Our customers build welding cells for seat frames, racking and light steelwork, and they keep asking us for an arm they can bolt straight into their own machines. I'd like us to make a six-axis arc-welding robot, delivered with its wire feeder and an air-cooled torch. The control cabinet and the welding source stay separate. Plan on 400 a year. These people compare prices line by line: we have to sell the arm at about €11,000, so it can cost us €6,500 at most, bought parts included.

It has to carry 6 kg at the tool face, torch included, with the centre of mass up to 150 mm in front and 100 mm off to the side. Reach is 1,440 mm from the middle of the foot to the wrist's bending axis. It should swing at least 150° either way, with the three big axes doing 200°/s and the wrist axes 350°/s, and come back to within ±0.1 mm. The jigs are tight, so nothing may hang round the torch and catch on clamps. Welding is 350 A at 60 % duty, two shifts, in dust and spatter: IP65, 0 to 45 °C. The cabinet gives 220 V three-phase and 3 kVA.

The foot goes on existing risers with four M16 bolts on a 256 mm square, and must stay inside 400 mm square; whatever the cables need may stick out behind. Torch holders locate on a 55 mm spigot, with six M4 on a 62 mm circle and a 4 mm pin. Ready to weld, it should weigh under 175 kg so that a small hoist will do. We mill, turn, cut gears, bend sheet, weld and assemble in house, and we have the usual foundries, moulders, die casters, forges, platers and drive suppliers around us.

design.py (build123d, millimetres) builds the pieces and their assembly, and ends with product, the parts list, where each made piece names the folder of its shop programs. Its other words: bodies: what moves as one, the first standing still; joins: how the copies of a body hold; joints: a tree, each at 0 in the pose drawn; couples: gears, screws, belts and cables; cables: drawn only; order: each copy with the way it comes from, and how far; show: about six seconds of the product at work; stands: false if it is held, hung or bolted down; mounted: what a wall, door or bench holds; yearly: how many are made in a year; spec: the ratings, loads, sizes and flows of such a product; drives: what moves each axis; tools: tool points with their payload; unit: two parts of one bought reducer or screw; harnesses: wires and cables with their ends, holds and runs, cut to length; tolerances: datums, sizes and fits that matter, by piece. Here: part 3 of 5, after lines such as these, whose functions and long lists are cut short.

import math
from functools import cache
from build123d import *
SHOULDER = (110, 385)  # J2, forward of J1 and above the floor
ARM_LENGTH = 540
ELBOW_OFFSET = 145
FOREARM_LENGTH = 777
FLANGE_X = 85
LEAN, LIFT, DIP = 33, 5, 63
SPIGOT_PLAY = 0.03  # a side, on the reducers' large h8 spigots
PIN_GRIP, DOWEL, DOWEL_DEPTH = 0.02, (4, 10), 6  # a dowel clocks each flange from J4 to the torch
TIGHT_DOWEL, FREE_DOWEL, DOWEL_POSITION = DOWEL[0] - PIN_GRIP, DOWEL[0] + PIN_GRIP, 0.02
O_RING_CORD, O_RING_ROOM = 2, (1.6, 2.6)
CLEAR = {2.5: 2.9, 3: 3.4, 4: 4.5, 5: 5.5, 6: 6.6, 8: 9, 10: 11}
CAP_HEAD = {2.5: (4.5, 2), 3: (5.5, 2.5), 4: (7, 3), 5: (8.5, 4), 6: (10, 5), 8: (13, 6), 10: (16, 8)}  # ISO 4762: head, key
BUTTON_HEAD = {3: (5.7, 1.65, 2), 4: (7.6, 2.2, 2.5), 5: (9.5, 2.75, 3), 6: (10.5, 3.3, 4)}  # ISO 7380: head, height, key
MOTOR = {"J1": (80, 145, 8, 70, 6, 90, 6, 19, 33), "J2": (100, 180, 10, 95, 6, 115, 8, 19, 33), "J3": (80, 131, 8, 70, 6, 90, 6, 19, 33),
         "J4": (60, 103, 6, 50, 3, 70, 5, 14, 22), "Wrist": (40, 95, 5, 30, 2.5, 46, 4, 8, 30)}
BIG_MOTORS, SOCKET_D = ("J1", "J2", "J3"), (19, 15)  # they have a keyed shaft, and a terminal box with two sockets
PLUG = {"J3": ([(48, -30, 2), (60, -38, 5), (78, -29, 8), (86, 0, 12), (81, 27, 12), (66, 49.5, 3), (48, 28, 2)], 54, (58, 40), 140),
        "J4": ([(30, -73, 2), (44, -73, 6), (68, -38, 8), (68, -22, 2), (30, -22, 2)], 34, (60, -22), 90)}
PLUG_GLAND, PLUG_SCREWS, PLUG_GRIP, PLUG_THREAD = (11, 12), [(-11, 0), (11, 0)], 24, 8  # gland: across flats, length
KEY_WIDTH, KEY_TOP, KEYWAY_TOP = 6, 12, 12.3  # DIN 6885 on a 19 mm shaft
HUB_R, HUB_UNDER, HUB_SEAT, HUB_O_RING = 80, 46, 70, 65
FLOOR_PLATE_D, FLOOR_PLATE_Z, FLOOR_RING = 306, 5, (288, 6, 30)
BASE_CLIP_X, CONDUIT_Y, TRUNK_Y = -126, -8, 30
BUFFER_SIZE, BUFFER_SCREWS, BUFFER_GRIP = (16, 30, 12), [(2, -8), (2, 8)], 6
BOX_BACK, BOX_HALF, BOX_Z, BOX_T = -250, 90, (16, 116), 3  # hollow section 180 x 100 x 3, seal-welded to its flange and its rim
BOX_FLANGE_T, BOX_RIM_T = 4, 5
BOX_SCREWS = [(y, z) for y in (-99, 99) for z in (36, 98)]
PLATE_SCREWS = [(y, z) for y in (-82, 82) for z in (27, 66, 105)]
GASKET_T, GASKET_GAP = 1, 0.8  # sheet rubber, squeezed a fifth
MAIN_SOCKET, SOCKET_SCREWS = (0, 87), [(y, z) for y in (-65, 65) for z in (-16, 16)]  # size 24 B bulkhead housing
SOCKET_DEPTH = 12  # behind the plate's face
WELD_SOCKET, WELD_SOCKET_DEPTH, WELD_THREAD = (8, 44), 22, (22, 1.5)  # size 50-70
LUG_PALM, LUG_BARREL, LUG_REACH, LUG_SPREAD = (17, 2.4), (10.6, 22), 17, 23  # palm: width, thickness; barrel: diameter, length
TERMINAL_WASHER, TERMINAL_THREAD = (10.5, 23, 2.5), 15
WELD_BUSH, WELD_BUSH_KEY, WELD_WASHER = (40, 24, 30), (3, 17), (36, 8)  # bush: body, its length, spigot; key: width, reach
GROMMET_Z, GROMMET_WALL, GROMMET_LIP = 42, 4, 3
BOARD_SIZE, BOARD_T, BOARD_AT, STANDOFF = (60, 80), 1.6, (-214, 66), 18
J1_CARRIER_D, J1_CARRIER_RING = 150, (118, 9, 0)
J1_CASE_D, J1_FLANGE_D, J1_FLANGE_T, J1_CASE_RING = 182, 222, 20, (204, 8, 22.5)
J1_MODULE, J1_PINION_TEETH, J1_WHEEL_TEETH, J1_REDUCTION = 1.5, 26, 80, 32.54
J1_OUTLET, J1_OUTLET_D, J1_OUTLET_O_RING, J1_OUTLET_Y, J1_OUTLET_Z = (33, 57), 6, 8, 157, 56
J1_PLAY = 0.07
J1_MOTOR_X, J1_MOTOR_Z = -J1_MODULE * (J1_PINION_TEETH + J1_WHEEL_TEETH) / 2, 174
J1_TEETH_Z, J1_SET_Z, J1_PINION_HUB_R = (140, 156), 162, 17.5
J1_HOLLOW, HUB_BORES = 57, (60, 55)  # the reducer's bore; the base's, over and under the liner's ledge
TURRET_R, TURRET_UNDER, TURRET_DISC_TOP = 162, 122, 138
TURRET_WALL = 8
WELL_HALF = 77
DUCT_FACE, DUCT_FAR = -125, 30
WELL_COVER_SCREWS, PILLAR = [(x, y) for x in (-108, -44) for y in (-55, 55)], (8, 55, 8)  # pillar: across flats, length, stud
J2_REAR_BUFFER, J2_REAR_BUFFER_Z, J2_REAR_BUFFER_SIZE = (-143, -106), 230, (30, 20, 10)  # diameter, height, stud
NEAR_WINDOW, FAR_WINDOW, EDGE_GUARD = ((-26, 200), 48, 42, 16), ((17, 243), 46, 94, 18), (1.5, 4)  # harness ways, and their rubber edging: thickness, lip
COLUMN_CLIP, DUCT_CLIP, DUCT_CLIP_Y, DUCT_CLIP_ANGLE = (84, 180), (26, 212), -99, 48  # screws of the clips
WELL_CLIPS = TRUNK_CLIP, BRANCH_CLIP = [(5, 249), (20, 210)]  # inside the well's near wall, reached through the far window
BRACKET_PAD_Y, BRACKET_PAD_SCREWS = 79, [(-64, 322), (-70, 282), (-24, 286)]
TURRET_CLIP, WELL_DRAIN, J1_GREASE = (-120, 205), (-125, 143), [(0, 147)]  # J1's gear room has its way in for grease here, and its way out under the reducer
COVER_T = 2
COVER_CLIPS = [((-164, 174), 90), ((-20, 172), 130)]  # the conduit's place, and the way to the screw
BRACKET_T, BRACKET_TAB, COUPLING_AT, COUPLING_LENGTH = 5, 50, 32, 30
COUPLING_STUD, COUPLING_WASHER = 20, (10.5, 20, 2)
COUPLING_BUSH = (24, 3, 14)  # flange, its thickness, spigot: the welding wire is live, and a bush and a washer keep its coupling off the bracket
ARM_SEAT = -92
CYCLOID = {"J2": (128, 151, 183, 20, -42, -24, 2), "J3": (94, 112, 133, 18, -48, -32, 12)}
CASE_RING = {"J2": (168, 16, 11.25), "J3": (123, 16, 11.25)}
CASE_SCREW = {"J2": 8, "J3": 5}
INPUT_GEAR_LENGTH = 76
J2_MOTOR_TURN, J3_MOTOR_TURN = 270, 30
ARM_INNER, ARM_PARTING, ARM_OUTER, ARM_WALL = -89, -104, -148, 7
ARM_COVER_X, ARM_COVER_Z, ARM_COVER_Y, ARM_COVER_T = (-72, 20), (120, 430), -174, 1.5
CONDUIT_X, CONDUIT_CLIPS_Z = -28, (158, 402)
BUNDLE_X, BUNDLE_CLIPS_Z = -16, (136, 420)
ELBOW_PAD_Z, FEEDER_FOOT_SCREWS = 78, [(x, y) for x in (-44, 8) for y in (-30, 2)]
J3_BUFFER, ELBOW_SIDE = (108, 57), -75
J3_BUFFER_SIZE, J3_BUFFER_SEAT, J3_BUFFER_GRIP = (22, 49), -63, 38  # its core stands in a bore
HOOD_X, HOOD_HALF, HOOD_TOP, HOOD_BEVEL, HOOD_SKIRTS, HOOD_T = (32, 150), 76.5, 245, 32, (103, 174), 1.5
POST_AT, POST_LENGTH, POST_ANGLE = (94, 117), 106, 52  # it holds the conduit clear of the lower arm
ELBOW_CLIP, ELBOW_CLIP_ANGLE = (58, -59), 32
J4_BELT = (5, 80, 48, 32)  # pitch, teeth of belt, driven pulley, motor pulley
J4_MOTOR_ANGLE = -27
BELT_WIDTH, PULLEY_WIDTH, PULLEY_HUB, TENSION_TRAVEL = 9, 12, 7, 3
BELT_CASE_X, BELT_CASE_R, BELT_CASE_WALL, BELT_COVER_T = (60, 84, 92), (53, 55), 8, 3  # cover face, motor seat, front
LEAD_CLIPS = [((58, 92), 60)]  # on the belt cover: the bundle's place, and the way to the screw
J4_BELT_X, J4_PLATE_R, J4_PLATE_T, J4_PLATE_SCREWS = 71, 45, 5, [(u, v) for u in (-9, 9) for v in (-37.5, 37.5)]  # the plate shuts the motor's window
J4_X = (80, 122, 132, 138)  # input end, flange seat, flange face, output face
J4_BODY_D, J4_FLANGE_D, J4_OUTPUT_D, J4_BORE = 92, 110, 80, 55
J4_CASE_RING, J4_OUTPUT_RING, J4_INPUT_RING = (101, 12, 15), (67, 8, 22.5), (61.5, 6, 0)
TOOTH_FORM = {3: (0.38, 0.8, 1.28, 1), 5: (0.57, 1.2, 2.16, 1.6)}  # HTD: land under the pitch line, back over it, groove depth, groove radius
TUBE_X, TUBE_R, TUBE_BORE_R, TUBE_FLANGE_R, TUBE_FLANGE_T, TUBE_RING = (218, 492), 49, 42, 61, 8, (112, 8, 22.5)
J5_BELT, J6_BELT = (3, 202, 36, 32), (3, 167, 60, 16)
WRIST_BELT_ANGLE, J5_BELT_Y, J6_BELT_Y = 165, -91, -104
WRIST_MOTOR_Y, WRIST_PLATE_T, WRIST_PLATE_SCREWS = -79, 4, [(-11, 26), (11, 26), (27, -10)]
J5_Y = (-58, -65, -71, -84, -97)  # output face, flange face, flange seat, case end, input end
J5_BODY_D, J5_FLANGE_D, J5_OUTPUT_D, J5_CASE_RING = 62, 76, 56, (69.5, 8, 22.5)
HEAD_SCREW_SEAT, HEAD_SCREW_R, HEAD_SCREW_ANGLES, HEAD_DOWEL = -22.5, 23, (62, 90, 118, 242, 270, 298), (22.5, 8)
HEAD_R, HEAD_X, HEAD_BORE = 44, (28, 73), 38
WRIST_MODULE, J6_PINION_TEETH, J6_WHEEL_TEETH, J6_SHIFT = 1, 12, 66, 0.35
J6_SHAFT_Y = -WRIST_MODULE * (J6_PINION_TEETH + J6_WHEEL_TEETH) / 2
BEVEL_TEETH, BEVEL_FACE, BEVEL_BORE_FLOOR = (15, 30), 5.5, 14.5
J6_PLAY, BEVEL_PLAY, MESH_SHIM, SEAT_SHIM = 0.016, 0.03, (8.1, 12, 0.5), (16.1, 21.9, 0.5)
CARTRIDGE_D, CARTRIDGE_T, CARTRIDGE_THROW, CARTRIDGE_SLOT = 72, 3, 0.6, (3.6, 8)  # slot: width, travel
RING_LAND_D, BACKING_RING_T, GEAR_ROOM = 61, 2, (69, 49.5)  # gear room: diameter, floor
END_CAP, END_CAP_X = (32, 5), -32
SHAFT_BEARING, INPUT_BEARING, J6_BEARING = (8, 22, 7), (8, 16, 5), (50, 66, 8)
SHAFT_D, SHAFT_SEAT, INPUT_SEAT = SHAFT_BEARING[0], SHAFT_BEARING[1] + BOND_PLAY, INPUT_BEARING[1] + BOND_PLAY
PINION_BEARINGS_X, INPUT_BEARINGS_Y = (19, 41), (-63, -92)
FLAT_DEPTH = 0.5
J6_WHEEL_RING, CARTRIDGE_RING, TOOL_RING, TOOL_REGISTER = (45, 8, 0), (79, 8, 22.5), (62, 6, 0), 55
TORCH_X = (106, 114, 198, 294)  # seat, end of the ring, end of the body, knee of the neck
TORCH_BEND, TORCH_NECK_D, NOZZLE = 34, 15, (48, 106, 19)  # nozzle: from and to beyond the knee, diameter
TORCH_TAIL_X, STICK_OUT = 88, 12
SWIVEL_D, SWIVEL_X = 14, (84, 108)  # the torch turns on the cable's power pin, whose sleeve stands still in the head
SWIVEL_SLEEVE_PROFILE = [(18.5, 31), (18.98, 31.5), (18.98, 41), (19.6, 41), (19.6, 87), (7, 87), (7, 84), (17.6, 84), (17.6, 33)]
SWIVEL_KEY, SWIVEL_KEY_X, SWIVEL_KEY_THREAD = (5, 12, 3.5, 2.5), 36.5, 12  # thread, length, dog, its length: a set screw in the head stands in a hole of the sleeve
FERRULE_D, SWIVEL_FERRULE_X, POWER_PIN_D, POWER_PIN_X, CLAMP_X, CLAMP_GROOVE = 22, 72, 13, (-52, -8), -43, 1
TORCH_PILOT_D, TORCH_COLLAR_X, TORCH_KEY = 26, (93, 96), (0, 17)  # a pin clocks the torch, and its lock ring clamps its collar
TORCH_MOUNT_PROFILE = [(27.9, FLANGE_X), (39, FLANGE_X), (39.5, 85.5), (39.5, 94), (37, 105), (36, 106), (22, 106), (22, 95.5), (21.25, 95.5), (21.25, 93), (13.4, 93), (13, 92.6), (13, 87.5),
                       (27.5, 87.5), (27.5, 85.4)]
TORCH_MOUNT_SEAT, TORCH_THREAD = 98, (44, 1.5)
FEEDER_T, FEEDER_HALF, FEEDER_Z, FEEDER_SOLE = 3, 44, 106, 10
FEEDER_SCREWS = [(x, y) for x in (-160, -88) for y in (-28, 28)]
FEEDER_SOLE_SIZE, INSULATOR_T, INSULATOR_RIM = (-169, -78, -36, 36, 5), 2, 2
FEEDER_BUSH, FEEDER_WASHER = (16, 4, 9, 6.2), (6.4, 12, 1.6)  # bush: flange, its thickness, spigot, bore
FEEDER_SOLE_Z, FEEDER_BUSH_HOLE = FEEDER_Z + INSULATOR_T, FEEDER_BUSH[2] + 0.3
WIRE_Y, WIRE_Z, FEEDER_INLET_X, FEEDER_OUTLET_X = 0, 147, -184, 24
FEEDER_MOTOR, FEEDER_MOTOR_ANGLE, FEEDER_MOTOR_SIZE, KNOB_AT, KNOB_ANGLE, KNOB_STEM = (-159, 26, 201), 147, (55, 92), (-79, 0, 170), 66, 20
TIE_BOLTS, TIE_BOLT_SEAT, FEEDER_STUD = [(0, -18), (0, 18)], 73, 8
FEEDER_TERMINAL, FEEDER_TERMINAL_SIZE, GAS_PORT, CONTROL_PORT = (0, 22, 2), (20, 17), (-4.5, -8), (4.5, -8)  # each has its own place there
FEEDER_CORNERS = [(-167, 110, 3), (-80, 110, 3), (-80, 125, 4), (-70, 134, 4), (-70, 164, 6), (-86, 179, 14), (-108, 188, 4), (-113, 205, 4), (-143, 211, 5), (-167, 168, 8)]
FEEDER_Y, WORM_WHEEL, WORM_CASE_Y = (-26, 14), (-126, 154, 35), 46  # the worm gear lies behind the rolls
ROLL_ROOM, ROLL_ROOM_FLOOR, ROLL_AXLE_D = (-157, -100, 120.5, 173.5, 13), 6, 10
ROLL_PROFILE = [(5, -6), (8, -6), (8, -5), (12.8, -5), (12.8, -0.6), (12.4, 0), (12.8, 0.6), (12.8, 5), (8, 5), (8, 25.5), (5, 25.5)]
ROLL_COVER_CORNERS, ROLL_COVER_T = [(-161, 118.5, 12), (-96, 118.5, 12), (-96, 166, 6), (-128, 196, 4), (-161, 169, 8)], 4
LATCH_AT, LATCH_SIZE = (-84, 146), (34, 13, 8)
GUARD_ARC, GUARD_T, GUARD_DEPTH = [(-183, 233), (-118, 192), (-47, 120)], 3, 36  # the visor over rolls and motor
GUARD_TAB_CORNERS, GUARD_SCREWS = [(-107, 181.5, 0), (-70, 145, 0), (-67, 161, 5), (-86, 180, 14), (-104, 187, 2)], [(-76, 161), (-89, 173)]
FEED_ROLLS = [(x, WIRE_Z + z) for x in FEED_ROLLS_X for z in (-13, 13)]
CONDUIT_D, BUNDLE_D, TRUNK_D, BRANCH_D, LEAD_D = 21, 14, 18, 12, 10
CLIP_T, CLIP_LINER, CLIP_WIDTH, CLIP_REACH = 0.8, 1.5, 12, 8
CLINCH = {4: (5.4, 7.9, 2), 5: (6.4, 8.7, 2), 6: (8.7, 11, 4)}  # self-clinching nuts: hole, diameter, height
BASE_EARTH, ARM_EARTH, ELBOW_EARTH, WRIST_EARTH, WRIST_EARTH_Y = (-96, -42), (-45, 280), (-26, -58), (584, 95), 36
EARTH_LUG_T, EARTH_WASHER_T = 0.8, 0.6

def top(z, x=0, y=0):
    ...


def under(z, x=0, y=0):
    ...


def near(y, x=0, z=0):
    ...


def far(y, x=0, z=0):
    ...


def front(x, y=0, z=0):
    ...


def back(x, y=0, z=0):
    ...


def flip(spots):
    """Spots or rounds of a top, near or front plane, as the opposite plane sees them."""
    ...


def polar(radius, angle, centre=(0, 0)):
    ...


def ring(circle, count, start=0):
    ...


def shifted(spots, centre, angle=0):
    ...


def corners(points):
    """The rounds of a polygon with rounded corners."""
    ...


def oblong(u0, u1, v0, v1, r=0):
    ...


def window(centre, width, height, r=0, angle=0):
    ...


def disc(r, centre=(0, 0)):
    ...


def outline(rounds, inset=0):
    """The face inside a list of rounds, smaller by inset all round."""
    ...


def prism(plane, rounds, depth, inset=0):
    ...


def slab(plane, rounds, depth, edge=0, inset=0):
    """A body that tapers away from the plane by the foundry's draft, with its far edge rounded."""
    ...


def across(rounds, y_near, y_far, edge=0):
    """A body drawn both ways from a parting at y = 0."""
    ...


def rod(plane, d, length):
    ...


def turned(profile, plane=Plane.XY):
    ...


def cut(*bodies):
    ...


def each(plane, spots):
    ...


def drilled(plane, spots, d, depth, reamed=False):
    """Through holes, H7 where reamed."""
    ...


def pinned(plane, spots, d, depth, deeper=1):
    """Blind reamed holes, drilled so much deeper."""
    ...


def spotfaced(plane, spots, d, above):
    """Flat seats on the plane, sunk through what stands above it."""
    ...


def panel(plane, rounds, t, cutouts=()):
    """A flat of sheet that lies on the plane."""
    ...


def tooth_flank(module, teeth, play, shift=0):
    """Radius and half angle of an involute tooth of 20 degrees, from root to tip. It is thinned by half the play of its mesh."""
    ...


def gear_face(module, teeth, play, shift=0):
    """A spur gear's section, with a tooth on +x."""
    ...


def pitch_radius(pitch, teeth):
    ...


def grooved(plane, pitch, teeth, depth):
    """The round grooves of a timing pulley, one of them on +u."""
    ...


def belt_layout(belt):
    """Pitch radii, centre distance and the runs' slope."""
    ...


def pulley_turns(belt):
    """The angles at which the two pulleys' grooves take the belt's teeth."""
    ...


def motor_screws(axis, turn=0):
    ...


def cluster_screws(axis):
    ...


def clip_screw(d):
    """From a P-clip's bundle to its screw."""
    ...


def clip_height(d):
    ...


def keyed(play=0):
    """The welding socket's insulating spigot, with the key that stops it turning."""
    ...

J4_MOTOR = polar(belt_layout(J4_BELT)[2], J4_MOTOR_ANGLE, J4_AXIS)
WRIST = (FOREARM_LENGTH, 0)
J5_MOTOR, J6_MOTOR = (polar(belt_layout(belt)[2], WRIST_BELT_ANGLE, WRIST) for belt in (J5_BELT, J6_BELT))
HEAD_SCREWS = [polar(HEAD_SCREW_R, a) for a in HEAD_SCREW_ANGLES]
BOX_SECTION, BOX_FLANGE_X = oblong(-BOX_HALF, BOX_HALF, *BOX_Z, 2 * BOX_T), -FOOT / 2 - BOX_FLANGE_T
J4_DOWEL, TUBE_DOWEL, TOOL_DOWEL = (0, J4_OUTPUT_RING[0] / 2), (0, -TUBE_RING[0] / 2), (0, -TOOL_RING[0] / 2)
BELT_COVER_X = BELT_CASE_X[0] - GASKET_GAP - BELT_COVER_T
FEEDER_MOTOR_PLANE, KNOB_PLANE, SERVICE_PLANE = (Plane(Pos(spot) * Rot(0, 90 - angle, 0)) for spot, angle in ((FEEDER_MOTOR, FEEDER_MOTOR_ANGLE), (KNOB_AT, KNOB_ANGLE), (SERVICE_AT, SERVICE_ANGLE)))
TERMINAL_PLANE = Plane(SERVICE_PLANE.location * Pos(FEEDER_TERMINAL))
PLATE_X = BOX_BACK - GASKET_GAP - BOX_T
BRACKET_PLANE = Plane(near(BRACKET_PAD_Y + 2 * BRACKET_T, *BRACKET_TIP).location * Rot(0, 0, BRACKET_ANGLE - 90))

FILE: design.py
def make_backing_ring():
    with BuildPart() as backing:  # the J6 bearing's outer ring is clamped on it
        panel(Plane.XY, disc(CARTRIDGE_D / 2 - 0.15), BACKING_RING_T, [disc(RING_LAND_D / 2)])
    return backing.part


def make_torch_mount():
    with BuildPart() as mount:
        add(turned(TORCH_MOUNT_PROFILE))
        spotfaced(top(TORCH_MOUNT_SEAT), ring(*TOOL_RING), 8, TORCH_X[0] - TORCH_MOUNT_SEAT)
        drilled(top(TORCH_MOUNT_SEAT), ring(*TOOL_RING), CLEAR[4], TORCH_MOUNT_SEAT - FLANGE_X)
        drilled(under(FLANGE_X + 2.5), flip([TORCH_KEY]), FREE_DOWEL, TORCH_COLLAR_X[0] - FLANGE_X - 2.5, reamed=True)
        pinned(under(FLANGE_X), flip([TOOL_DOWEL]), FREE_DOWEL, DOWEL_DEPTH)
    return mount.part


# ======== Bought units

def solid(*bodies, less=()):
    with BuildPart() as unit:
        add(list(bodies))
        if less:
            cut(*less)
    return unit.part


def tube_of(bore, outer, z0, z1):
    return turned([(bore / 2, z0), (outer / 2, z0), (outer / 2, z1), (bore / 2, z1)])


def hexagon(flats):
    return [(*p, 0) for p in ring(flats * 2 / math.sqrt(3), 6)]


def rods(plane, spots, d, length):
    return [rod(p, d, length) for p in each(plane, spots)]


@cache
def make_screw(standard, m, length):
    shank = [(0, -length), (0.4 * m, -length), (m / 2, 0.1 * m - length), (m / 2, 0)]
    if standard == "ISO4762":
        (d, key), height = CAP_HEAD[m], m
        head = [(d / 2, 0), (d / 2, 0.9 * m), (0.45 * d, m)]
    elif standard == "ISO7380":
        d, height, key = BUTTON_HEAD[m]
        head = [(d / 2, 0), (d / 2, 0.15 * height), (0.43 * d, 0.55 * height), (0.27 * d, height)]
    else:
        head, height, key = [], 0, m / 2
    return solid(turned(shank + head + [(0, height)]), less=[prism(top(height), hexagon(key), -0.5 * m)])


def motor_sockets(axis):
    """The planes of the power and the encoder socket's mouth."""
    square, length = MOTOR[axis][:2]
    if axis == "Wrist":
        return [under(-length, 0, y) for y in (-10, 10)]
    return [front(square / 2 + 14 * (axis in BIG_MOTORS), 0, -share * length) for share in ((0.42, 0.62) if axis in BIG_MOTORS else (0.33, 0.58))]


def plug_seat(axis):
    return front(PLUG[axis][0][0][0], 0, sum(mouth.origin.Z for mouth in motor_sockets(axis)) / 2)


def plug_middle(axis):
    """The plane of a plug's side outline: J3's cables leave across the motor, and J4's along it."""
    return top(plug_seat(axis).origin.Z) if axis == "J3" else near(0)


def plug_glands(axis):
    """The planes at which the power and the encoder cable leave a plug."""
    _, width, spot, angle = PLUG[axis]
    return [Plane(plug_middle(axis).location * Pos(spot) * Rot(0, 0, angle) * front(PLUG_GLAND[1], 0, side * width / 4).location) for side in (1, -1)]


def make_motor_plug(axis):
    (side, width, _, _), seat, (flats, length) = PLUG[axis], plug_seat(axis), PLUG_GLAND
    with BuildPart() as plug:
        add([slab(plug_middle(axis), corners(side), depth, 1.5, inset=-0.5) for depth in (width / 2, -width / 2)])
        cut(prism(seat, window((0, 0), 200, 200), -2))
        for gland in plug_glands(axis):
            add([prism(gland.offset(-5), hexagon(flats), 4 - length), slab(gland.offset(-5), disc(flats / 2 - 0.2), 5, 1.5)])
        if axis in BIG_MOTORS:
            cut(*[rod(mouth, d + 0.2, -7) for mouth, d in zip(motor_sockets(axis), SOCKET_D)])
        cut(*rods(seat, PLUG_SCREWS, CLEAR[4], PLUG_GRIP), *rods(seat.offset(PLUG_GRIP), PLUG_SCREWS, 8, 20))
    return plug.part


@cache
def make_motor(axis):
    """Flange, stator, brake and encoder cap. The flange's face is on z = 0."""
    square, length, flange, pilot, pilot_length, _, m, shaft, _ = MOTOR[axis]
    section, cap = window((0, 0), square, square, square / 10), 0.84 * length
    with BuildPart() as motor:
        add(prism(Plane.XY, section, -cap))
        add(slab(top(-cap), window((0, 0), 0.9 * square, 0.9 * square, 0.3 * square), cap - length, 2))
        add(rod(Plane.XY, pilot - 0.02, pilot_length))
        for z in (-flange - 8, -0.68 * length):  # joints of the end shields
            cut(prism(top(z), section, -1, inset=-1) - prism(top(z), section, -1, inset=0.6))
        cut(*[prism(top(-flange), shifted(window((square / 2, square / 2), square + 1.9 * m, square + 1.9 * m, 0.9 * m), spot, 90 * k), -length) for k, spot in enumerate(motor_screws(axis))])
        cut(*rods(Plane.XY, motor_screws(axis), CLEAR[m], -flange))
        cut(rod(top(pilot_length), shaft + 1.4, -pilot_length - cap), rod(top(-flange - 10), 0.55 * square + 1, -0.45 * length))
        if axis in BIG_MOTORS:
            power, encoder = motor_sockets(axis)
            add(slab(front(square / 2 - 1), oblong(-16, 16, encoder.origin.Z - 14, power.origin.Z + 14, 4), 9, 2))
            add([rod(mouth, d, -7) for mouth, d in zip((power, encoder), SOCKET_D)])
        elif axis == "J4":  # its sockets lie flush, as it is fitted through a window
            cut(*[rod(mouth, d + 2, -2) - rod(mouth, d, -2) for mouth, d in zip(motor_sockets(axis), (17, 12))])
        if axis in PLUG:
            cut(*rods(plug_seat(axis), PLUG_SCREWS, 4, -PLUG_THREAD))
    return motor.part


@cache
def make_rotor(axis):
    square, length, flange, _, pilot_length, _, _, shaft, out = MOTOR[axis]
    with BuildPart() as rotor:
        add([rod(Plane.XY, shaft - 0.01, out), rod(top(pilot_length + 1), shaft + 1, -pilot_length - 0.83 * length), rod(top(-flange - 10.5), 0.55 * square, 1 - 0.45 * length)])
        if axis in BIG_MOTORS:
            add(prism(front(0), window((0, out - 13), KEY_WIDTH - 0.02, 22, 2.9), KEY_TOP))
            cut(rod(top(out), 5, -14))
        else:
            cut(prism(front(shaft / 2 - FLAT_DEPTH), oblong(-shaft, shaft, pilot_length + 3, out), 2))
    return rotor.part


def make_j1_carrier():
    r = J1_CARRIER_D / 2 - SPIGOT_PLAY
    body = turned([(J1_HOLLOW / 2, HUB_SEAT), (r, HUB_SEAT), (r, 84), (r + 6, 90), (r + 6, 116), (r, 122), (r, 134), (36, 134), (36, 125), (39, 122), (36, 119), (36, 110), (J1_HOLLOW / 2, 110)])
    return solid(body, less=rods(top(HUB_SEAT), ring(*J1_CARRIER_RING), 10, 20) + rods(top(HUB_SEAT), [J1_OUTLET], J1_OUTLET_D, 70))


def make_j1_case():
    r, outer, low = J1_CARRIER_D / 2 + 0.3, J1_CASE_D / 2 - SPIGOT_PLAY, TURRET_UNDER - J1_FLANGE_T
    body = turned([(r, 75), (outer, 75), (outer, low), (J1_FLANGE_D / 2, low), (J1_FLANGE_D / 2, TURRET_UNDER), (outer, TURRET_UNDER), (outer, 135), (outer - 1, 136), (r, 136), (r, 122.2), (r + 6, 116.2), (r + 6, 89.8), (r, 83.8)])
    return solid(body, less=rods(top(low), ring(*J1_CASE_RING), CLEAR[8], J1_FLANGE_T))


def make_j1_centre_gear():
    low, high = J1_TEETH_Z[0] + 2, J1_TEETH_Z[1] - 2
    hub = turned([(0, 110.2), (35.9, 110.2), (35.9, 119), (38.9, 122), (35.9, 125), (35.9, low), (0, low)])
    return solid(Solid.extrude(top(low) * gear_face(J1_MODULE, J1_WHEEL_TEETH, J1_PLAY), (0, 0, high - low)), hub, less=[rod(top(100), J1_HOLLOW + 1, 60)])


def make_cycloid_carrier(axis):
    """The output face is on z = 0, and the motor on the -z side."""
    d, length = CYCLOID[axis][0], CYCLOID[axis][5] - ARM_SEAT
    r = d / 2 - 0.01
    body = turned([(9, 18 - length), (17, 18 - length), (17, -length), (r, -length), (r, 12 - length), (r + 4, 16 - length), (r + 4, -20), (r, -16), (r, -0.5), (r - 0.5, 0), (0, 0), (0, -2), (9, -2)])
    return solid(body, less=rods(Plane.XY, cluster_screws(axis), 8, -18))


def make_cycloid_case(axis):
    d, case_d, flange_d, flange_t, seat, end, _ = CYCLOID[axis]
    r, outer, seat, end = d / 2 + 0.3, case_d / 2 - SPIGOT_PLAY, ARM_SEAT - seat, ARM_SEAT - end
    body = turned([(r, end), (outer - 1, end), (outer, end + 1), (outer, seat), (flange_d / 2, seat), (flange_d / 2, seat + flange_t), (outer, seat + flange_t), (outer, -6), (r, -6), (r, -15.8), (r + 4, -19.8), (r + 4, end + 15.8), (r, end + 11.8)])
    return solid(body, less=rods(top(seat), ring(*CASE_RING[axis]), CLEAR[CASE_SCREW[axis]], flange_t))


def make_input_gear():
    """It sits on the motor's keyed shaft, in the motor's own frame."""
    shoulder, end = MOTOR["J2"][4] + 1, MOTOR["J2"][8]
    body = turned([(9.5, shoulder), (16, shoulder), (16, end + 5), (8.8, end + 8), (8.8, INPUT_GEAR_LENGTH), (2.75, INPUT_GEAR_LENGTH), (2.75, end + 1), (9.5, end + 1)])
    return solid(body, less=[prism(top(shoulder), oblong(0, KEYWAY_TOP, -KEY_WIDTH / 2, KEY_WIDTH / 2), end - shoulder)])


def make_j4_case():
    _, seat, face, _ = J4_X
    r, rim, out = J4_BODY_D / 2 - 0.01, J4_FLANGE_D / 2, J4_OUTPUT_D / 2 + 0.3
    body = turned([(34.3, 85), (r - 1, 85), (r, 86), (r, seat), (rim, seat), (rim, face), (out, face), (out, 129.3), (out + 3, 126.3), (out + 3, 125.7), (out, 122.7), (out, 117.7), (34.3, 117.7)])
    return solid(body, less=rods(top(seat), ring(*J4_CASE_RING), CLEAR[4], face - seat))


def make_j4_output():
    r, face = J4_OUTPUT_D / 2 - 0.01, J4_X[3]
    return solid(turned([(J4_BORE / 2, 118), (r, 118), (r, 123), (r + 3, 126), (r, 129), (r, face), (J4_BORE / 2, face)]), less=rods(top(face), ring(*J4_OUTPUT_RING), 5, -11) + rods(top(face), [J4_DOWEL], FREE_DOWEL, -DOWEL_DEPTH))


def make_j4_input():
    return solid(tube_of(J4_BORE, 67.98, J4_X[0], 117.7), less=rods(top(J4_X[0]), ring(*J4_INPUT_RING), 3, 7))


def make_j5_case():
    _, face, seat, end, _ = (-y for y in J5_Y)
    r, out = J5_BODY_D / 2 - 0.01, J5_OUTPUT_D / 2 + 0.3
    body = turned([(out, face), (J5_FLANGE_D / 2, face), (J5_FLANGE_D / 2, seat), (r, seat), (r, end - 0.5), (r - 0.5, end), (11.8, end), (11.8, seat + 1.3), (out, seat + 1.3)])
    return solid(body, less=rods(top(face), ring(*J5_CASE_RING), CLEAR[3], seat - face))


def make_j5_output():
    face, end, seat, r = -J5_Y[0], 1 - J5_Y[2], SHAFT_BEARING[2] - INPUT_BEARINGS_Y[0], J5_OUTPUT_D / 2 - 0.01
    body = turned([(SHAFT_SEAT / 2, face), (r, face), (r, end), (9, end), (9, seat), (SHAFT_SEAT / 2, seat)])
    return solid(body, less=rods(top(face), HEAD_SCREWS, 4, 12) + rods(top(face), [HEAD_DOWEL], FREE_DOWEL, DOWEL_DEPTH))


def make_j5_input():
    start, shoulder, seat, end = 1.3 - J5_Y[2], -J5_BELT_Y - PULLEY_WIDTH / 2, -INPUT_BEARINGS_Y[1], -J5_Y[4]
    body = turned([(5, start), (11.5, start), (11.5, shoulder), (9.99, shoulder), (9.99, end), (INPUT_SEAT / 2, end), (INPUT_SEAT / 2, seat), (7, seat), (7, seat - 1), (5, seat - 1)])
    return solid(body, less=[prism(front(10 - FLAT_DEPTH), oblong(-6, 6, shoulder + 2, end), 2)])


@cache
def make_pulley(pitch, teeth, bore, hub=0, boss=0, m=3, flanged=True):
    """The belt's middle is on z = 0, and a set screw lies along x: in the hub, if it has one."""
    r, half = pitch_radius(pitch, teeth) - TOOTH_FORM[pitch][0], PULLEY_WIDTH / 2
    with BuildPart() as pulley:
        add(rod(top(-half), 2 * r, PULLEY_WIDTH))
        grooved(top(half), pitch, teeth, PULLEY_WIDTH)
        if flanged:
            add([rod(top(z), 2 * r + 3.4, 1) for z in (-half, half - 1)])
        if hub or boss:
            add(rod(top(half), 15 if hub else 10, hub or boss))
        cut(rod(top(-half), bore, 30))
        cut(rod(front(0, 0, half + hub / 2 if hub else 0), m, r + 2))
    return pulley.part


def make_belt(belt):
    """The driven pulley is at the origin, and the motor's on +x."""
    pitch, teeth = belt[:2]
    (land, rear, deep, wide), (r1, r2, span, slope) = TOOTH_FORM[pitch], belt_layout(belt)
    run, wrap, up = span * math.cos(slope), r2 * (math.pi - 2 * slope), 90 - math.degrees(slope)

    def point(s, h):
        if s < run:
            return polar(s, up - 90, polar(r1 + h, up))
        if s < run + wrap:
            return polar(r2 + h, up - math.degrees((s - run) / r2), (span, 0))
        if s < 2 * run + wrap:
            return polar(s - run - wrap, -up - 90, polar(r2 + h, -up, (span, 0)))
        return polar(r1 + h, -up - math.degrees((s - 2 * run - wrap) / r1))

    tooth = [(-0.95 * wide, 0), (-0.4 * wide, 0.88 * deep), (0.4 * wide, 0.88 * deep), (0.95 * wide, 0)]
    inside = Wire.make_polygon([point((k + 0.5) * pitch + s, -land - h) for k in range(teeth) for s, h in tooth])
    with BuildPart() as loop:
        extrude(top(-BELT_WIDTH / 2) * Face(outline([(0, 0, r1 + rear), (span, 0, r2 + rear)]).outer_wire(), [inside]), BELT_WIDTH, dir=(0, 0, 1))
    return loop.part


def make_bevel_gear(teeth, mate, hub, seat, pin, turn, floor=0):
    """Straight teeth, with the apex at the origin and the hub toward +z. Its bore is blind if it has a floor."""
    cone, distance = math.atan2(teeth, mate), WRIST_MODULE * math.hypot(teeth, mate) / 2
    virtual, toe = teeth / math.cos(cone), 1 - BEVEL_FACE / distance
    heel = lambda h: (distance * math.sin(cone) + h * math.cos(cone), distance * math.cos(cone) - h * math.sin(cone))
    flank = [(r * math.cos(a) - WRIST_MODULE * virtual / 2, r * math.sin(a)) for r, a in tooth_flank(WRIST_MODULE, virtual, BEVEL_PLAY)]
    flank[0] = (flank[0][0] - 0.3, flank[1][1])
    section = [Vector(heel(h)[0], way * w, heel(h)[1]) for way in (-1, 1) for h, w in flank[::-way]]
    tooth = Solid.make_loft([Wire.make_polygon([p * k for p in section]) for k in (toe, 1)], ruled=True)
    r, z = heel(-1.25 * WRIST_MODULE)
    body = turned([(0, z * toe), (r * toe, z * toe), (r, z), (r - 0.2, z + 1), (hub / 2, z + 2), (hub / 2, seat - 1), (6, seat - 1), (6, seat), (0, seat)])
    return solid(body, *[tooth.rotate(Axis.Z, 360 * (k + turn) / teeth) for k in range(teeth)], less=[rod(top(floor), SHAFT_D, seat), rod(far(-hub, 0, pin[2]), pin[0], 2 * hub)])


def make_pin(d, length):
    return solid(turned([(0, 0), (0.4 * d, 0), (d / 2, 0.1 * d), (d / 2, length - 0.1 * d), (0.4 * d, length), (0, length)]))


@cache
def make_bearing_ring(size, outer):
    bore, outside, width = size
    r, h = bore / 2 + 0.16 * (outside - bore) + 0.1 * outer, 0.11 * (outside - bore)
    edge, ridge = (outside if outer else bore) / 2, [(r, width / 2 - h), (r + h, width / 2), (r, width / 2 + h)]
    return solid(turned([(edge, 0), (r, 0), *ridge * (bore > SHAFT_D), (r, width), (edge, width)]))


def make_lip_seal(bore, outer, width):
    """It opens toward +z."""
    section = [(0.16, 0), (0.93, 0), (1, 0.1), (1, 0.9), (0.93, 1), (0.73, 1), (0.73, 0.28), (0.22, 0.28), (0.26, 0.88), (0.16, 0.95), (0, 0.72), (0.15, 0.28)]
    return solid(turned([((bore + u * (outer - bore)) / 2, v * width) for u, v in section]))


@cache
def make_o_ring(bore, cord=O_RING_CORD):
    return solid(Solid.make_torus((bore + cord) / 2, cord / 2))


def make_end_cap():
    r, width = END_CAP[0] / 2 + 0.15, END_CAP[1]
    return solid(turned([(0, 0), (r, 0), (r, width - 0.6), (r - 0.6, width), (r - 2, width), (r - 2, 1.5), (0, 1.5)]))


def make_grommet(d):
    r, lip, t = d / 2 + GROMMET_WALL, GROMMET_LIP, BOX_FLANGE_T
    return solid(turned([(d / 2, -lip), (r - 1, -lip), (r + 1, -1), (r + 1, 0), (r, 0), (r, t), (r + 2, t), (r + 2, t + 1), (r, t + lip), (d / 2, t + lip)]))


def make_edge_guard(opening):
    """A U-section, pressed on all round a window of the turret's wall."""
    (t, lip), rounds = EDGE_GUARD, window((0, 0), *opening[1:])
    with BuildPart() as guard:
        add(prism(top(-t), rounds, TURRET_WALL + 2 * t, inset=-lip))
        cut(prism(top(-t), rounds, TURRET_WALL + 2 * t, inset=t))
        fillet(guard.edges(Select.LAST).filter_by(Plane.XY), t)
        cut(prism(Plane.XY, rounds, TURRET_WALL, inset=-lip) - prism(Plane.XY, rounds, TURRET_WALL))
    return guard.part


def make_grease_plug(m=8):
    return solid(rod(Plane.XY, m, -8), rod(Plane.XY, m + 4, 3), less=[prism(top(3), hexagon(m / 2), -4)])


def make_buffer():
    return solid(slab(Plane.XY, window((0, 0), *BUFFER_SIZE[:2], 3), BUFFER_SIZE[2]), less=rods(Plane.XY, BUFFER_SCREWS, CLEAR[5], 20) + rods(top(BUFFER_GRIP), BUFFER_SCREWS, 9, 20))


def make_stud_buffer():
    d, height, stud = J2_REAR_BUFFER_SIZE
    return solid(slab(Plane.XY, disc(d / 2), height, 2), rod(Plane.XY, 8, -stud))


def make_round_buffer():
    r, length = J3_BUFFER_SIZE[0] / 2 - 0.03, J3_BUFFER_SIZE[1]
    return solid(turned([(4.2, 0), (r - 0.5, 0), (r, 0.5), (r, length - 2), (r - 1.5, length), (7, length), (7, J3_BUFFER_GRIP), (4.2, J3_BUFFER_GRIP)]))


@cache
def make_clip_band(d):
    """The bundle runs along y, and the screw stands at +x."""
    loop = near(CLIP_WIDTH / 2, 0, clip_height(d))
    legs = prism(Plane.XY, corners([(0, -6, 0), (clip_screw(d) + 6, -6, 5), (clip_screw(d) + 6, 6, 5), (0, 6, 0)]), 2 * CLIP_T)
    return solid(rod(loop, 2 * clip_height(d) - 0.02, CLIP_WIDTH), legs, less=[rod(loop, d + 2 * CLIP_LINER, CLIP_WIDTH), rod(top(0, clip_screw(d)), 5.3, 3)])


@cache
def make_clip_liner(d):
    loop = near(CLIP_WIDTH / 2 + 1, 0, clip_height(d))
    return solid(rod(loop, d + 2 * CLIP_LINER, CLIP_WIDTH + 2), less=[rod(loop, d, CLIP_WIDTH + 2)])

def make_main_socket():
    """Bulkhead housing with its insert and its locking lever, on the plate's outer face."""
    lever = corners([(-14, 6, 4), (10, 6, 4), (2, 36, 4), (-22, 50, 4), (-30, 46, 3), (-44, 12, 5)])
    with BuildPart() as socket:
        add([prism(Plane.XY, window((0, 0), 140, 43, 4), 5), prism(Plane.XY, window((0, 0), 111, 43, 5), 29), prism(Plane.XY, window((0, 0), 105, 34, 2), -SOCKET_DEPTH)])
        cut(prism(top(29), window((0, 0), 105, 35, 3), -8), *rods(Plane.XY, SOCKET_SCREWS, CLEAR[4], 5))
        cut(*rods(top(21), [(7.5 * u - 45, 5 * v - 12.5) for u in range(13) for v in range(6)], 2.5, -6))
        add([prism(front(x), lever, 3) for x in (-58, 55)] + [rod(front(-56.5, -23, 44), 8, 113)])
    return socket.part


def make_round_socket(d, length, bore, passage=0):
    ways = [rod(top(3), passage, -SOCKET_DEPTH - 3)] if passage else []
    return solid(rod(Plane.XY, 16, -SOCKET_DEPTH), slab(Plane.XY, disc(d / 2), length, 1), less=[rod(top(length), bore, 3 - length), *ways])


def make_welding_contact():
    r, length = WELD_THREAD[0] / 2, WELD_BUSH[1] - 3
    return solid(turned([(0, -WELD_SOCKET_DEPTH), (r, -WELD_SOCKET_DEPTH), (r, 8), (r + 2, 8), (r + 2, length), (6.5, length), (6.5, -4), (0, -4)]), less=[rod(top(-WELD_SOCKET_DEPTH), 10, TERMINAL_THREAD)])


def make_welding_lug():
    (width, t), (d, length) = LUG_PALM, LUG_BARREL
    return solid(prism(Plane.XY, [(0, 0, width / 2), (LUG_REACH, 0, d / 2)], t), rod(top(0, LUG_REACH), d, length), less=[rod(Plane.XY, TERMINAL_WASHER[0], t)])


def make_welding_bush():
    """It passes through the plate and into the washer, and keeps the live brass 4 from the steel."""
    (d, length, _), bore = WELD_BUSH, WELD_THREAD[0]
    return solid(slab(Plane.XY, disc(d / 2), length, 3), prism(Plane.XY, keyed(), 0.2 - BOX_T), rod(Plane.XY, WELD_BUSH[2], -BOX_T - 3.5), less=[rod(top(8), bore, -20), rod(top(8), bore + 4, length)])


def make_welding_washer():
    return solid(tube_of(WELD_THREAD[0] + 0.3, WELD_WASHER[0], 0, WELD_WASHER[1]), less=[rod(Plane.XY, WELD_BUSH[2] + 0.3, 4)])


def make_panel_nut():
    return solid(prism(Plane.XY, hexagon(19), 4), less=[rod(Plane.XY, 16, 4)])


@cache
def make_clinch_nut(m):
    hole, d, height = CLINCH[m]
    return solid(rod(Plane.XY, d, height), rod(Plane.XY, hole, -0.9), less=[rod(top(-1), m, height + 2)])


@cache
def make_nut(m, flats, height, collar=0):
    """A lock nut has a collar round its nylon ring."""
    r, chamfer = flats / 2, 0.062 * flats
    crown = [(r - 0.4, height), (r - 1.3, height + collar)] if collar else []
    blank = turned([(m / 2, 0), (r, 0), (1.16 * r, chamfer), (1.16 * r, height - chamfer), (r, height), *crown, (m / 2, height + collar)])
    return solid(blank & prism(Plane.XY, hexagon(flats), height + collar))


def make_earth_washer():
    return solid(tube_of(5.3, 10, 0, EARTH_WASHER_T), less=rods(Plane.XY, ring(10.4, 11), 1.6, 1))


def make_standoff():
    return solid(prism(Plane.XY, hexagon(5.5), STANDOFF), less=[rod(Plane.XY, 3, STANDOFF)])


def make_pillar():
    flats, length, stud = PILLAR
    return solid(prism(Plane.XY, hexagon(flats), length), rod(Plane.XY, 5, -stud), less=[rod(top(length), 5, -stud)])


def make_wire_coupling():
    return solid(rod(Plane.XY, 10, -COUPLING_STUD), prism(Plane.XY, hexagon(17), 6), slab(Plane.XY, disc(8), COUPLING_LENGTH - COUPLING_BUSH[1], 2), less=[rod(top(-COUPLING_STUD), 4, 60)])


def make_coupling_bush():
    """Its spigot passes through the bracket and into the washer."""
    flange, t, d = COUPLING_BUSH
    return solid(tube_of(10.2, flange, 0, t), tube_of(10.2, d, 0.5 - BRACKET_T - t, 0))


def make_coupling_washer():
    flange, t, d = COUPLING_BUSH
    return solid(tube_of(d + 0.2, flange, 0, t))


def make_torch_shank():
    """The torch's insulating flange, with its pilot, its collar, its key pin and the socket of its rotary contacts."""
    (seat, rim), r = TORCH_COLLAR_X, TORCH_PILOT_D / 2 - 0.02
    socket = [(2, SWIVEL_X[1] + 1), (SWIVEL_D / 2 + 0.03, SWIVEL_X[1] + 1), (SWIVEL_D / 2 + 0.03, TORCH_TAIL_X)]
    body = turned([(r - 0.5, TORCH_TAIL_X), (r, TORCH_TAIL_X + 0.5), (r, seat), (20.5, seat), (20.5, rim), (16, rim), (16, TORCH_X[1]), (2, TORCH_X[1]), *socket])
    return solid(body, rod(top(seat, *TORCH_KEY), DOWEL[0], -4))


def make_torch_ring():
    """It turns on the shank, between collar and body."""
    start, seat, end, r = TORCH_COLLAR_X[1], TORCH_X[0] + 0.5, TORCH_X[1] - 0.2, TORCH_THREAD[0] / 2
    body = turned([(16.1, start), (r - 1.5, start), (r - 1.5, start + 1.5), (r, start + 2.5), (r, seat), (31, seat), (31, end - 1), (30, end), (16.1, end)])
    return solid(body, less=rods(top(seat), ring(63, 4, 45), 5, end - seat))


def make_torch_body():
    _, start, end, _ = TORCH_X
    return solid(turned([(2, start), (30, start), (32, 120), (32, 131), (30.5, 132), (30.5, 134), (31, 135), (27, 147), (25, 148), (24, 160), (21, 172), (19, 173), (14, 192), (13, end), (2, end)]))


def make_torch_neck():
    start, knee, radius = *TORCH_X[2:], 45
    with BuildPart() as neck:
        with BuildLine(Plane.XZ):
            FilletPolyline((start, 0), (knee, 0), polar(NOZZLE[0], -TORCH_BEND, (knee, 0)), radius=radius)
        with BuildSketch(front(start)):
            Circle(TORCH_NECK_D / 2)
            Circle(2, mode=Mode.SUBTRACT)
        sweep()
    return neck.part


def make_gas_nozzle():
    start, end, r = NOZZLE[0], NOZZLE[1], NOZZLE[2] / 2
    return solid(turned([(5, start), (r - 1, start), (r, start + 2), (r, start + 16), (r - 0.6, start + 17), (r, start + 18), (r, end - 14), (r - 2, end), (r - 3, end), (r - 1.6, end - 14), (r - 1.6, start + 20), (5, start + 20)]))


def make_contact_tip():
    start, end, _ = NOZZLE
    return solid(turned([(0, start), (5, start), (5, start + 30), (3, start + 32), (3, end - 4), (1.5, end), (0.6, end), (0.6, end + STICK_OUT), (0, end + STICK_OUT)]))


ROLL_COVER_SCREWS, LATCH_PLANE = FEED_ROLLS[1:3], near(FEEDER_Y[0], *LATCH_AT)
FEEDER_THREADS = [(KNOB_PLANE, 5), (LATCH_PLANE, 4), *[(plane, 4) for plane in each(FEEDER_MOTOR_PLANE, TIE_BOLTS) + each(near(FEEDER_Y[0]), ROLL_COVER_SCREWS)],
                  *[(plane, 3) for plane in each(near(FEEDER_Y[0]), GUARD_SCREWS)]]


@cache
def make_feeder_frame():
    """A closed die casting: foot, roll housing, worm case and motor flange."""
    face, side, d = near(FEEDER_Y[0]), corners(FEEDER_CORNERS), FEEDER_MOTOR_SIZE[0]
    with BuildPart() as frame:
        add([slab(top(FEEDER_SOLE_Z), oblong(*FEEDER_SOLE_SIZE), FEEDER_SOLE, 2), across(side, *FEEDER_Y, 2)])
        add([slab(near(0), [WORM_WHEEL], -WORM_CASE_Y, 5), slab(FEEDER_MOTOR_PLANE, disc(d / 2 + 1), -12, 2), slab(FEEDER_MOTOR_PLANE, disc(16), -78, 5)])
        add([rod(front(FEEDER_INLET_X, WIRE_Y, WIRE_Z), 15, 20), prism(front(FEEDER_INLET_X + 6, WIRE_Y, WIRE_Z), hexagon(19), 12)])
        add(prism(SERVICE_PLANE, [(0, GAS_PORT[1], 11), (*FEEDER_TERMINAL[:2], 13)], -24))
        cut(prism(SERVICE_PLANE, [(0, GAS_PORT[1], 12), (*FEEDER_TERMINAL[:2], 14)], 10))
        cut(prism(face, oblong(*ROLL_ROOM), FEEDER_Y[0] - ROLL_ROOM_FLOOR))
        add(rods(face, FEED_ROLLS, ROLL_AXLE_D - 0.04, FEEDER_Y[0] - ROLL_ROOM_FLOOR))
        cut(rod(front(FEEDER_INLET_X, WIRE_Y, WIRE_Z), 4, 120))  # the wire's way
        cut(rod(TERMINAL_PLANE, FEEDER_TERMINAL_SIZE[0], -FEEDER_TERMINAL_SIZE[1]))
        cut(*rods(top(FEEDER_SOLE_Z), FEEDER_SCREWS, 6, FEEDER_SOLE), rod(FEEDER_MOTOR_PLANE, d + 1, 60), rod(KNOB_PLANE, 9, 30))
        cut(*[rod(plane, m, -FEEDER_STUD - 1) for plane, m in FEEDER_THREADS])
    return frame.part


def make_feeder_insulator():
    return solid(prism(top(FEEDER_Z), oblong(*FEEDER_SOLE_SIZE), INSULATOR_T, inset=-INSULATOR_RIM), less=rods(top(FEEDER_Z), FEEDER_SCREWS, FEEDER_BUSH_HOLE, INSULATOR_T))


def make_feeder_bush():
    """Its spigot passes through the tray and into the insulating plate."""
    flange, t, d, bore = FEEDER_BUSH
    return solid(tube_of(bore, flange, 0, t), tube_of(bore, d, 0.5 - FEEDER_T - INSULATOR_T, 0))


def make_feed_roll():
    return solid(turned(ROLL_PROFILE))


def make_roll_cover():
    face = near(FEEDER_Y[0])
    return solid(slab(face, corners(ROLL_COVER_CORNERS), ROLL_COVER_T, 2), less=rods(face, ROLL_COVER_SCREWS, CLEAR[4], ROLL_COVER_T))


def make_cover_latch():
    """It lies level, and reaches over the cover's edge."""
    length, width, height = LATCH_SIZE
    bar = slab(LATCH_PLANE, shifted(window((-6, 0), length, width, 3), (0, 0), -LEAN - LIFT), height, 1.5)
    return solid(bar, rod(LATCH_PLANE, 4, -FEEDER_STUD), less=[prism(near(FEEDER_Y[0]), corners(ROLL_COVER_CORNERS), ROLL_COVER_T, inset=-0.5)])


def make_pressure_arm():
    arm = slab(near(10), [(-94, 186, 6), (-72, 164, 4), (-59, 171, 4), (-77, 185, 8)], 28, 2)
    return solid(arm, less=[make_feeder_frame(), across(corners(FEEDER_CORNERS), *FEEDER_Y), rod(KNOB_PLANE.offset(-FEEDER_STUD - 1), 9, 40), rod(KNOB_PLANE.offset(KNOB_STEM), 24, 20)])


def make_feeder_terminal():
    d, length = FEEDER_TERMINAL_SIZE
    return solid(rod(Plane.XY, d, -length), less=[rod(Plane.XY, 10, -TERMINAL_THREAD)])


def make_feeder_motor():
    r, length = FEEDER_MOTOR_SIZE[0] / 2, FEEDER_MOTOR_SIZE[1]
    return solid(turned([(0, 0), (r, 0), (r, 66), (r - 1, 67), (r, 68), (r, length - 6), (r - 1.5, length - 2), (r - 5, length), (0, length)]),
                 less=rods(top(0), TIE_BOLTS, CLEAR[4], TIE_BOLT_SEAT) + rods(top(TIE_BOLT_SEAT), TIE_BOLTS, 8, 20))


def make_tension_knob():
    return solid(turned([(0, -FEEDER_STUD), (2.5, -FEEDER_STUD), (2.5, 0), (4, 0), (4, KNOB_STEM), (10, KNOB_STEM), (11, 45), (8, 49), (0, 49)]), less=rods(top(KNOB_STEM + 4), ring(24, 8), 5, 30))


def make_feeder_outlet():
    tip, mouth = POWER_PIN_X
    return solid(rod(front(mouth), 20, -62), prism(front(CLAMP_X - 9), oblong(-12, 12, -13, 20, 3), 18), prism(top(20, CLAMP_X), hexagon(13), 7),
                 less=[rod(front(mouth), 4, -62), rod(front(mouth), POWER_PIN_D, tip - mouth - 1), rod(top(0, CLAMP_X), 8, 27)])


def make_outlet_boot():
    """It stays on the feeder, and the torch cable's power pin is plugged in through it."""
    r = FERRULE_D / 2 + 0.2
    return solid(turned([(r, POWER_PIN_X[1]), (10, POWER_PIN_X[1]), (10, -18), (19, -18), (19, 6), (14, FEEDER_OUTLET_X), (r + 1.5, FEEDER_OUTLET_X), (r, FEEDER_OUTLET_X - 4)]))


def make_power_pin():
    (tip, shoulder), r, floor = POWER_PIN_X, POWER_PIN_D / 2 - 0.02, POWER_PIN_D / 2 - CLAMP_GROOVE
    groove = [(r, CLAMP_X - 4.5), (floor, CLAMP_X - 3.5), (floor, CLAMP_X + 3.5), (r, CLAMP_X + 4.5)]
    return solid(turned([(2, tip), (r - 1, tip), (r, tip + 2), *groove, (r, shoulder), (FERRULE_D / 2 - 2, shoulder), (FERRULE_D / 2, shoulder + 4), (FERRULE_D / 2, FEEDER_OUTLET_X), (2, FEEDER_OUTLET_X)]))


def make_swivel_sleeve():
    """Its wall is thicker round the hole for the set screw's dog."""
    dog, depth = SWIVEL_KEY[2:]
    wall = far(HEAD_BORE / 2 - depth - 0.5, SWIVEL_KEY_X)
    return solid(turned(SWIVEL_SLEEVE_PROFILE, front(0)), slab(wall.offset(2), window((1.5, 0), 10, 10, 3), -2, 1), less=[rod(wall, dog + 0.1, 4)])


def make_swivel_pin():
    return solid(tube_of(4, SWIVEL_D, *SWIVEL_X), tube_of(4, FERRULE_D, SWIVEL_FERRULE_X, SWIVEL_X[0]))


def make_swivel_key():
    m, length, dog, depth = SWIVEL_KEY
    return solid(rod(Plane.XY, m, length - depth), rod(Plane.XY, dog, -depth), less=[prism(top(length - depth), hexagon(m / 2), -3)])


def make_feeder_guard():
    """An arched visor that keeps spatter off the roll cover and the motor's flange. A tab holds it on the housing."""
    face, (start, _, tip) = near(FEEDER_Y[0]), GUARD_ARC
    chord = Vector(tip[0] - start[0], 0, tip[1] - start[1])
    plan = Plane((start[0], FEEDER_Y[0], start[1]), chord, chord.cross(Vector(0, 1, 0)))
    with BuildPart() as guard:
        with BuildSketch(face):
            with BuildLine():
                ThreePointArc(*GUARD_ARC)
            trace(line_width=GUARD_T)
        extrude(amount=GUARD_DEPTH, dir=face.z_dir)
        add(prism(plan.offset(-10), corners([(1, -GUARD_DEPTH, 24), (chord.length - 1, -GUARD_DEPTH, 24), (chord.length - 1, 1, 0), (1, 1, 0)]), 30), mode=Mode.INTERSECT)
        add(prism(face, corners(GUARD_TAB_CORNERS), GUARD_T))
        cut(*rods(face, GUARD_SCREWS, CLEAR[3], GUARD_T))
    return guard.part


# ======== Where the links and the drives stand

AT_BASE = Location()
AT_ARM = Pos(SHOULDER[0], 0, SHOULDER[1]) * Rot(0, -LEAN, 0)
AT_ELBOW = AT_ARM * Pos(0, 0, ARM_LENGTH) * Rot(0, -LIFT, 0)
AT_FOREARM = AT_ELBOW * Pos(0, 0, ELBOW_OFFSET)
AT_HEAD = AT_FOREARM * Pos(FOREARM_LENGTH, 0, 0) * Rot(0, DIP, 0)


def at(link, plane, turn=0):
    return link * plane.location * Rot(0, 0, turn)


def spread(link, plane, spots):
    return [at(link, p) for p in each(plane, spots)]


def phase(belt, angle, k):
    """The turn of pulley k of a belt, within a tooth of the belt's own angle."""
    return angle + pulley_turns(belt)[k] % (360 / belt[2 + k])


AT_J1_MOTOR = at(AT_BASE, under(J1_MOTOR_Z, J1_MOTOR_X))
AT_J2_MOTOR = at(AT_BASE, near(CYCLOID["J2"][6], *SHOULDER), J2_MOTOR_TURN)
AT_J3_MOTOR = at(AT_ELBOW, near(CYCLOID["J3"][6]), -J3_MOTOR_TURN)
AT_J4_MOTOR = at(AT_ELBOW, back(BELT_CASE_X[1], *J4_MOTOR), -J4_MOTOR_ANGLE)
AT_J5_MOTOR, AT_J6_MOTOR = (at(AT_FOREARM, near(WRIST_MOTOR_Y, *spot)) for spot in (J5_MOTOR, J6_MOTOR))
AT_J4 = at(AT_FOREARM, front(0))
AT_J4_INPUT = AT_J4 * Rot(0, 0, phase(J4_BELT, J4_MOTOR_ANGLE, 0))
AT_J4_ROTOR = AT_J4_MOTOR * Rot(0, 0, -phase(J4_BELT, 0, 1))
AT_J5_INPUT, AT_J6_INPUT = (at(AT_FOREARM, near(0, *WRIST), phase(belt, WRIST_BELT_ANGLE, 0)) for belt in (J5_BELT, J6_BELT))
AT_J5_ROTOR = AT_J5_MOTOR * Rot(0, 0, phase(J5_BELT, WRIST_BELT_ANGLE, 1))
AT_J6_ROTOR = AT_J6_MOTOR * Rot(0, 0, phase(J6_BELT, WRIST_BELT_ANGLE, 1))
AT_J6_PINION = at(AT_HEAD, front(0, J6_SHAFT_Y))
AT_J6 = at(AT_HEAD, front(0))
AT_NOZZLE = at(AT_HEAD * Pos(TORCH_X[3], 0, 0) * Rot(0, TORCH_BEND, 0), front(0))
AT_COUPLING = at(BRACKET_PLANE.location, far(2 * BRACKET_T, 0, -BRACKET_T - COUPLING_AT))
AT_CARTRIDGE = AT_J6 * Pos(0, CARTRIDGE_THROW)
AT_EARTH = {"Base": at(AT_BASE, under(HUB_UNDER, *BASE_EARTH)), "Arm": at(AT_ARM, near(ARM_OUTER - 1, *ARM_EARTH)), "Elbow": at(AT_ELBOW, top(ELBOW_PAD_Z, *ELBOW_EARTH)),
            "Wrist": at(AT_FOREARM, far(WRIST_EARTH_Y, *WRIST_EARTH))}
AT_DOWELS = [at(AT_J4, top(J4_X[3], *J4_DOWEL)), *[at(AT_J4, top(x, *TUBE_DOWEL)) for x in TUBE_X], at(AT_HEAD, near(J5_Y[0], *HEAD_DOWEL)), at(AT_J6, top(FLANGE_X, *TOOL_DOWEL))]
AT_BOARD, AT_HATCH = (at(AT_BASE, far(y, *BOARD_AT)) for y in (BOX_HALF - BOX_T - STANDOFF - BOARD_T, BOX_HALF + GASKET_GAP))
AT_TERMINALS = {"Socket": at(AT_BASE, front(PLATE_X + WELD_SOCKET_DEPTH, *WELD_SOCKET), 180), "Feeder": at(AT_ELBOW, TERMINAL_PLANE, -90)}
AT_LUGS = [at(place, top(k * LUG_PALM[1]), turn) for place in AT_TERMINALS.values() for k, turn in enumerate((-LUG_SPREAD, LUG_SPREAD))]
AT_FEEDER_BUSHES = spread(AT_ELBOW, under(FEEDER_Z - FEEDER_T), FEEDER_SCREWS)
J4_PULLEY_OUT, J5_PULLEY_OUT, J6_PULLEY_OUT = BELT_CASE_X[1] - J4_BELT_X, WRIST_MOTOR_Y - J5_BELT_Y, WRIST_MOTOR_Y - J6_BELT_Y
BEVEL_TURN = -(phase(J6_BELT, WRIST_BELT_ANGLE, 0) + DIP) * BEVEL_TEETH[0] / 360
GASKET_SINK = (GASKET_T - GASKET_GAP) / 2

# P-clips by the size that they hold: body and place of each
CLIPS = {
    "Conduit": (CONDUIT_D, [
        ("base", at(AT_BASE, under(HUB_UNDER, BASE_CLIP_X, CONDUIT_Y), 90)),
        ("turret", at(AT_BASE, far(BRACKET_PAD_Y, *TURRET_CLIP), -90)),
        *[("turret", at(AT_BASE, near(DUCT_FACE - COVER_T, *spot), angle)) for spot, angle in COVER_CLIPS],
        *[("lower arm", at(AT_ARM, near(ARM_COVER_Y - ARM_COVER_T, CONDUIT_X, z), 180)) for z in CONDUIT_CLIPS_Z],
        ("elbow", at(AT_ELBOW, near(ELBOW_SIDE - HOOD_T - POST_LENGTH, *polar(clip_screw(CONDUIT_D), POST_ANGLE + 90, POST_AT)), POST_ANGLE - 90))]),
    "Bundle": (BUNDLE_D, [
        ("turret", at(AT_BASE, near(DUCT_CLIP_Y, *polar(clip_screw(BUNDLE_D), DUCT_CLIP_ANGLE + 90, DUCT_CLIP)), DUCT_CLIP_ANGLE - 90)),
        *[("lower arm", at(AT_ARM, near(ARM_OUTER - 1, BUNDLE_X, z), 180)) for z in BUNDLE_CLIPS_Z],
        ("elbow", at(AT_ELBOW, top(ELBOW_PAD_Z, *ELBOW_CLIP), 180 + ELBOW_CLIP_ANGLE))]),
    "Trunk": (TRUNK_D, [("base", at(AT_BASE, under(HUB_UNDER, BASE_CLIP_X, TRUNK_Y), -90)), ("turret", at(AT_BASE, far(TURRET_WALL - WELL_HALF, TRUNK_CLIP[0] - clip_screw(TRUNK_D), TRUNK_CLIP[1])))]),
    "Branch": (BRANCH_D, [("turret", at(AT_BASE, far(TURRET_WALL - WELL_HALF, BRANCH_CLIP[0], BRANCH_CLIP[1] - clip_screw(BRANCH_D)), -90))]),
    "Lead": (LEAD_D, [*[("elbow", at(AT_ELBOW, back(BELT_COVER_X, *spot), -angle)) for spot, angle in LEAD_CLIPS],
                      ("turret", at(AT_BASE, far(BRACKET_PAD_Y, COLUMN_CLIP[0], COLUMN_CLIP[1] + clip_screw(LEAD_D)), 90))]),
}


def clip_screws(body):
    return [place * Pos(clip_screw(d), 0, 2 * CLIP_T) for d, clips in CLIPS.values() for owner, place in clips if owner == body]


def flange_screws(motor, axis):
    return spread(motor, under(-MOTOR[axis][2]), motor_screws(axis))


def set_screw(shaft, radius, z, length):
    return [at(shaft, front(radius - FLAT_DEPTH + length, 0, z))]


CAP, BUTTON, GRUB = "ISO4762", "ISO7380", "ISO4026"
HUB_SET = (PULLEY_WIDTH + PULLEY_HUB) / 2
# standard, thread, length, body, places
SCREWS = {
    "Floor plate screw": (BUTTON, 4, 8, "base", spread(AT_BASE, under(FLOOR_PLATE_Z - COVER_T), ring(*FLOOR_RING))),
    "J1 carrier screw": (CAP, 10, 40, "base", spread(AT_BASE, under(HUB_UNDER), ring(*J1_CARRIER_RING))),
    **{f"{link} earth stud": (CAP, 5, 10, body, [place * Pos(0, 0, EARTH_LUG_T + EARTH_WASHER_T)]) for (link, place), body in zip(AT_EARTH.items(), ("base", "lower arm", "elbow", "forearm"))},
    "Base clip screw": (BUTTON, 5, 10, "base", clip_screws("base")),
    "Box screw": (CAP, 5, 12, "base", spread(AT_BASE, back(BOX_FLANGE_X), flip(BOX_SCREWS))),
    "Connector plate screw": (BUTTON, 4, 10, "base", spread(AT_BASE, back(PLATE_X), flip(PLATE_SCREWS))),
    "Socket screw": (CAP, 4, 12, "base", spread(AT_BASE, back(PLATE_X - 5, *MAIN_SOCKET), SOCKET_SCREWS)),
    **{f"{name} terminal screw": (CAP, 10, 20, body, [at(place, top(2 * LUG_PALM[1] + TERMINAL_WASHER[2]))]) for (name, place), body in zip(AT_TERMINALS.items(), ("base", "elbow"))},
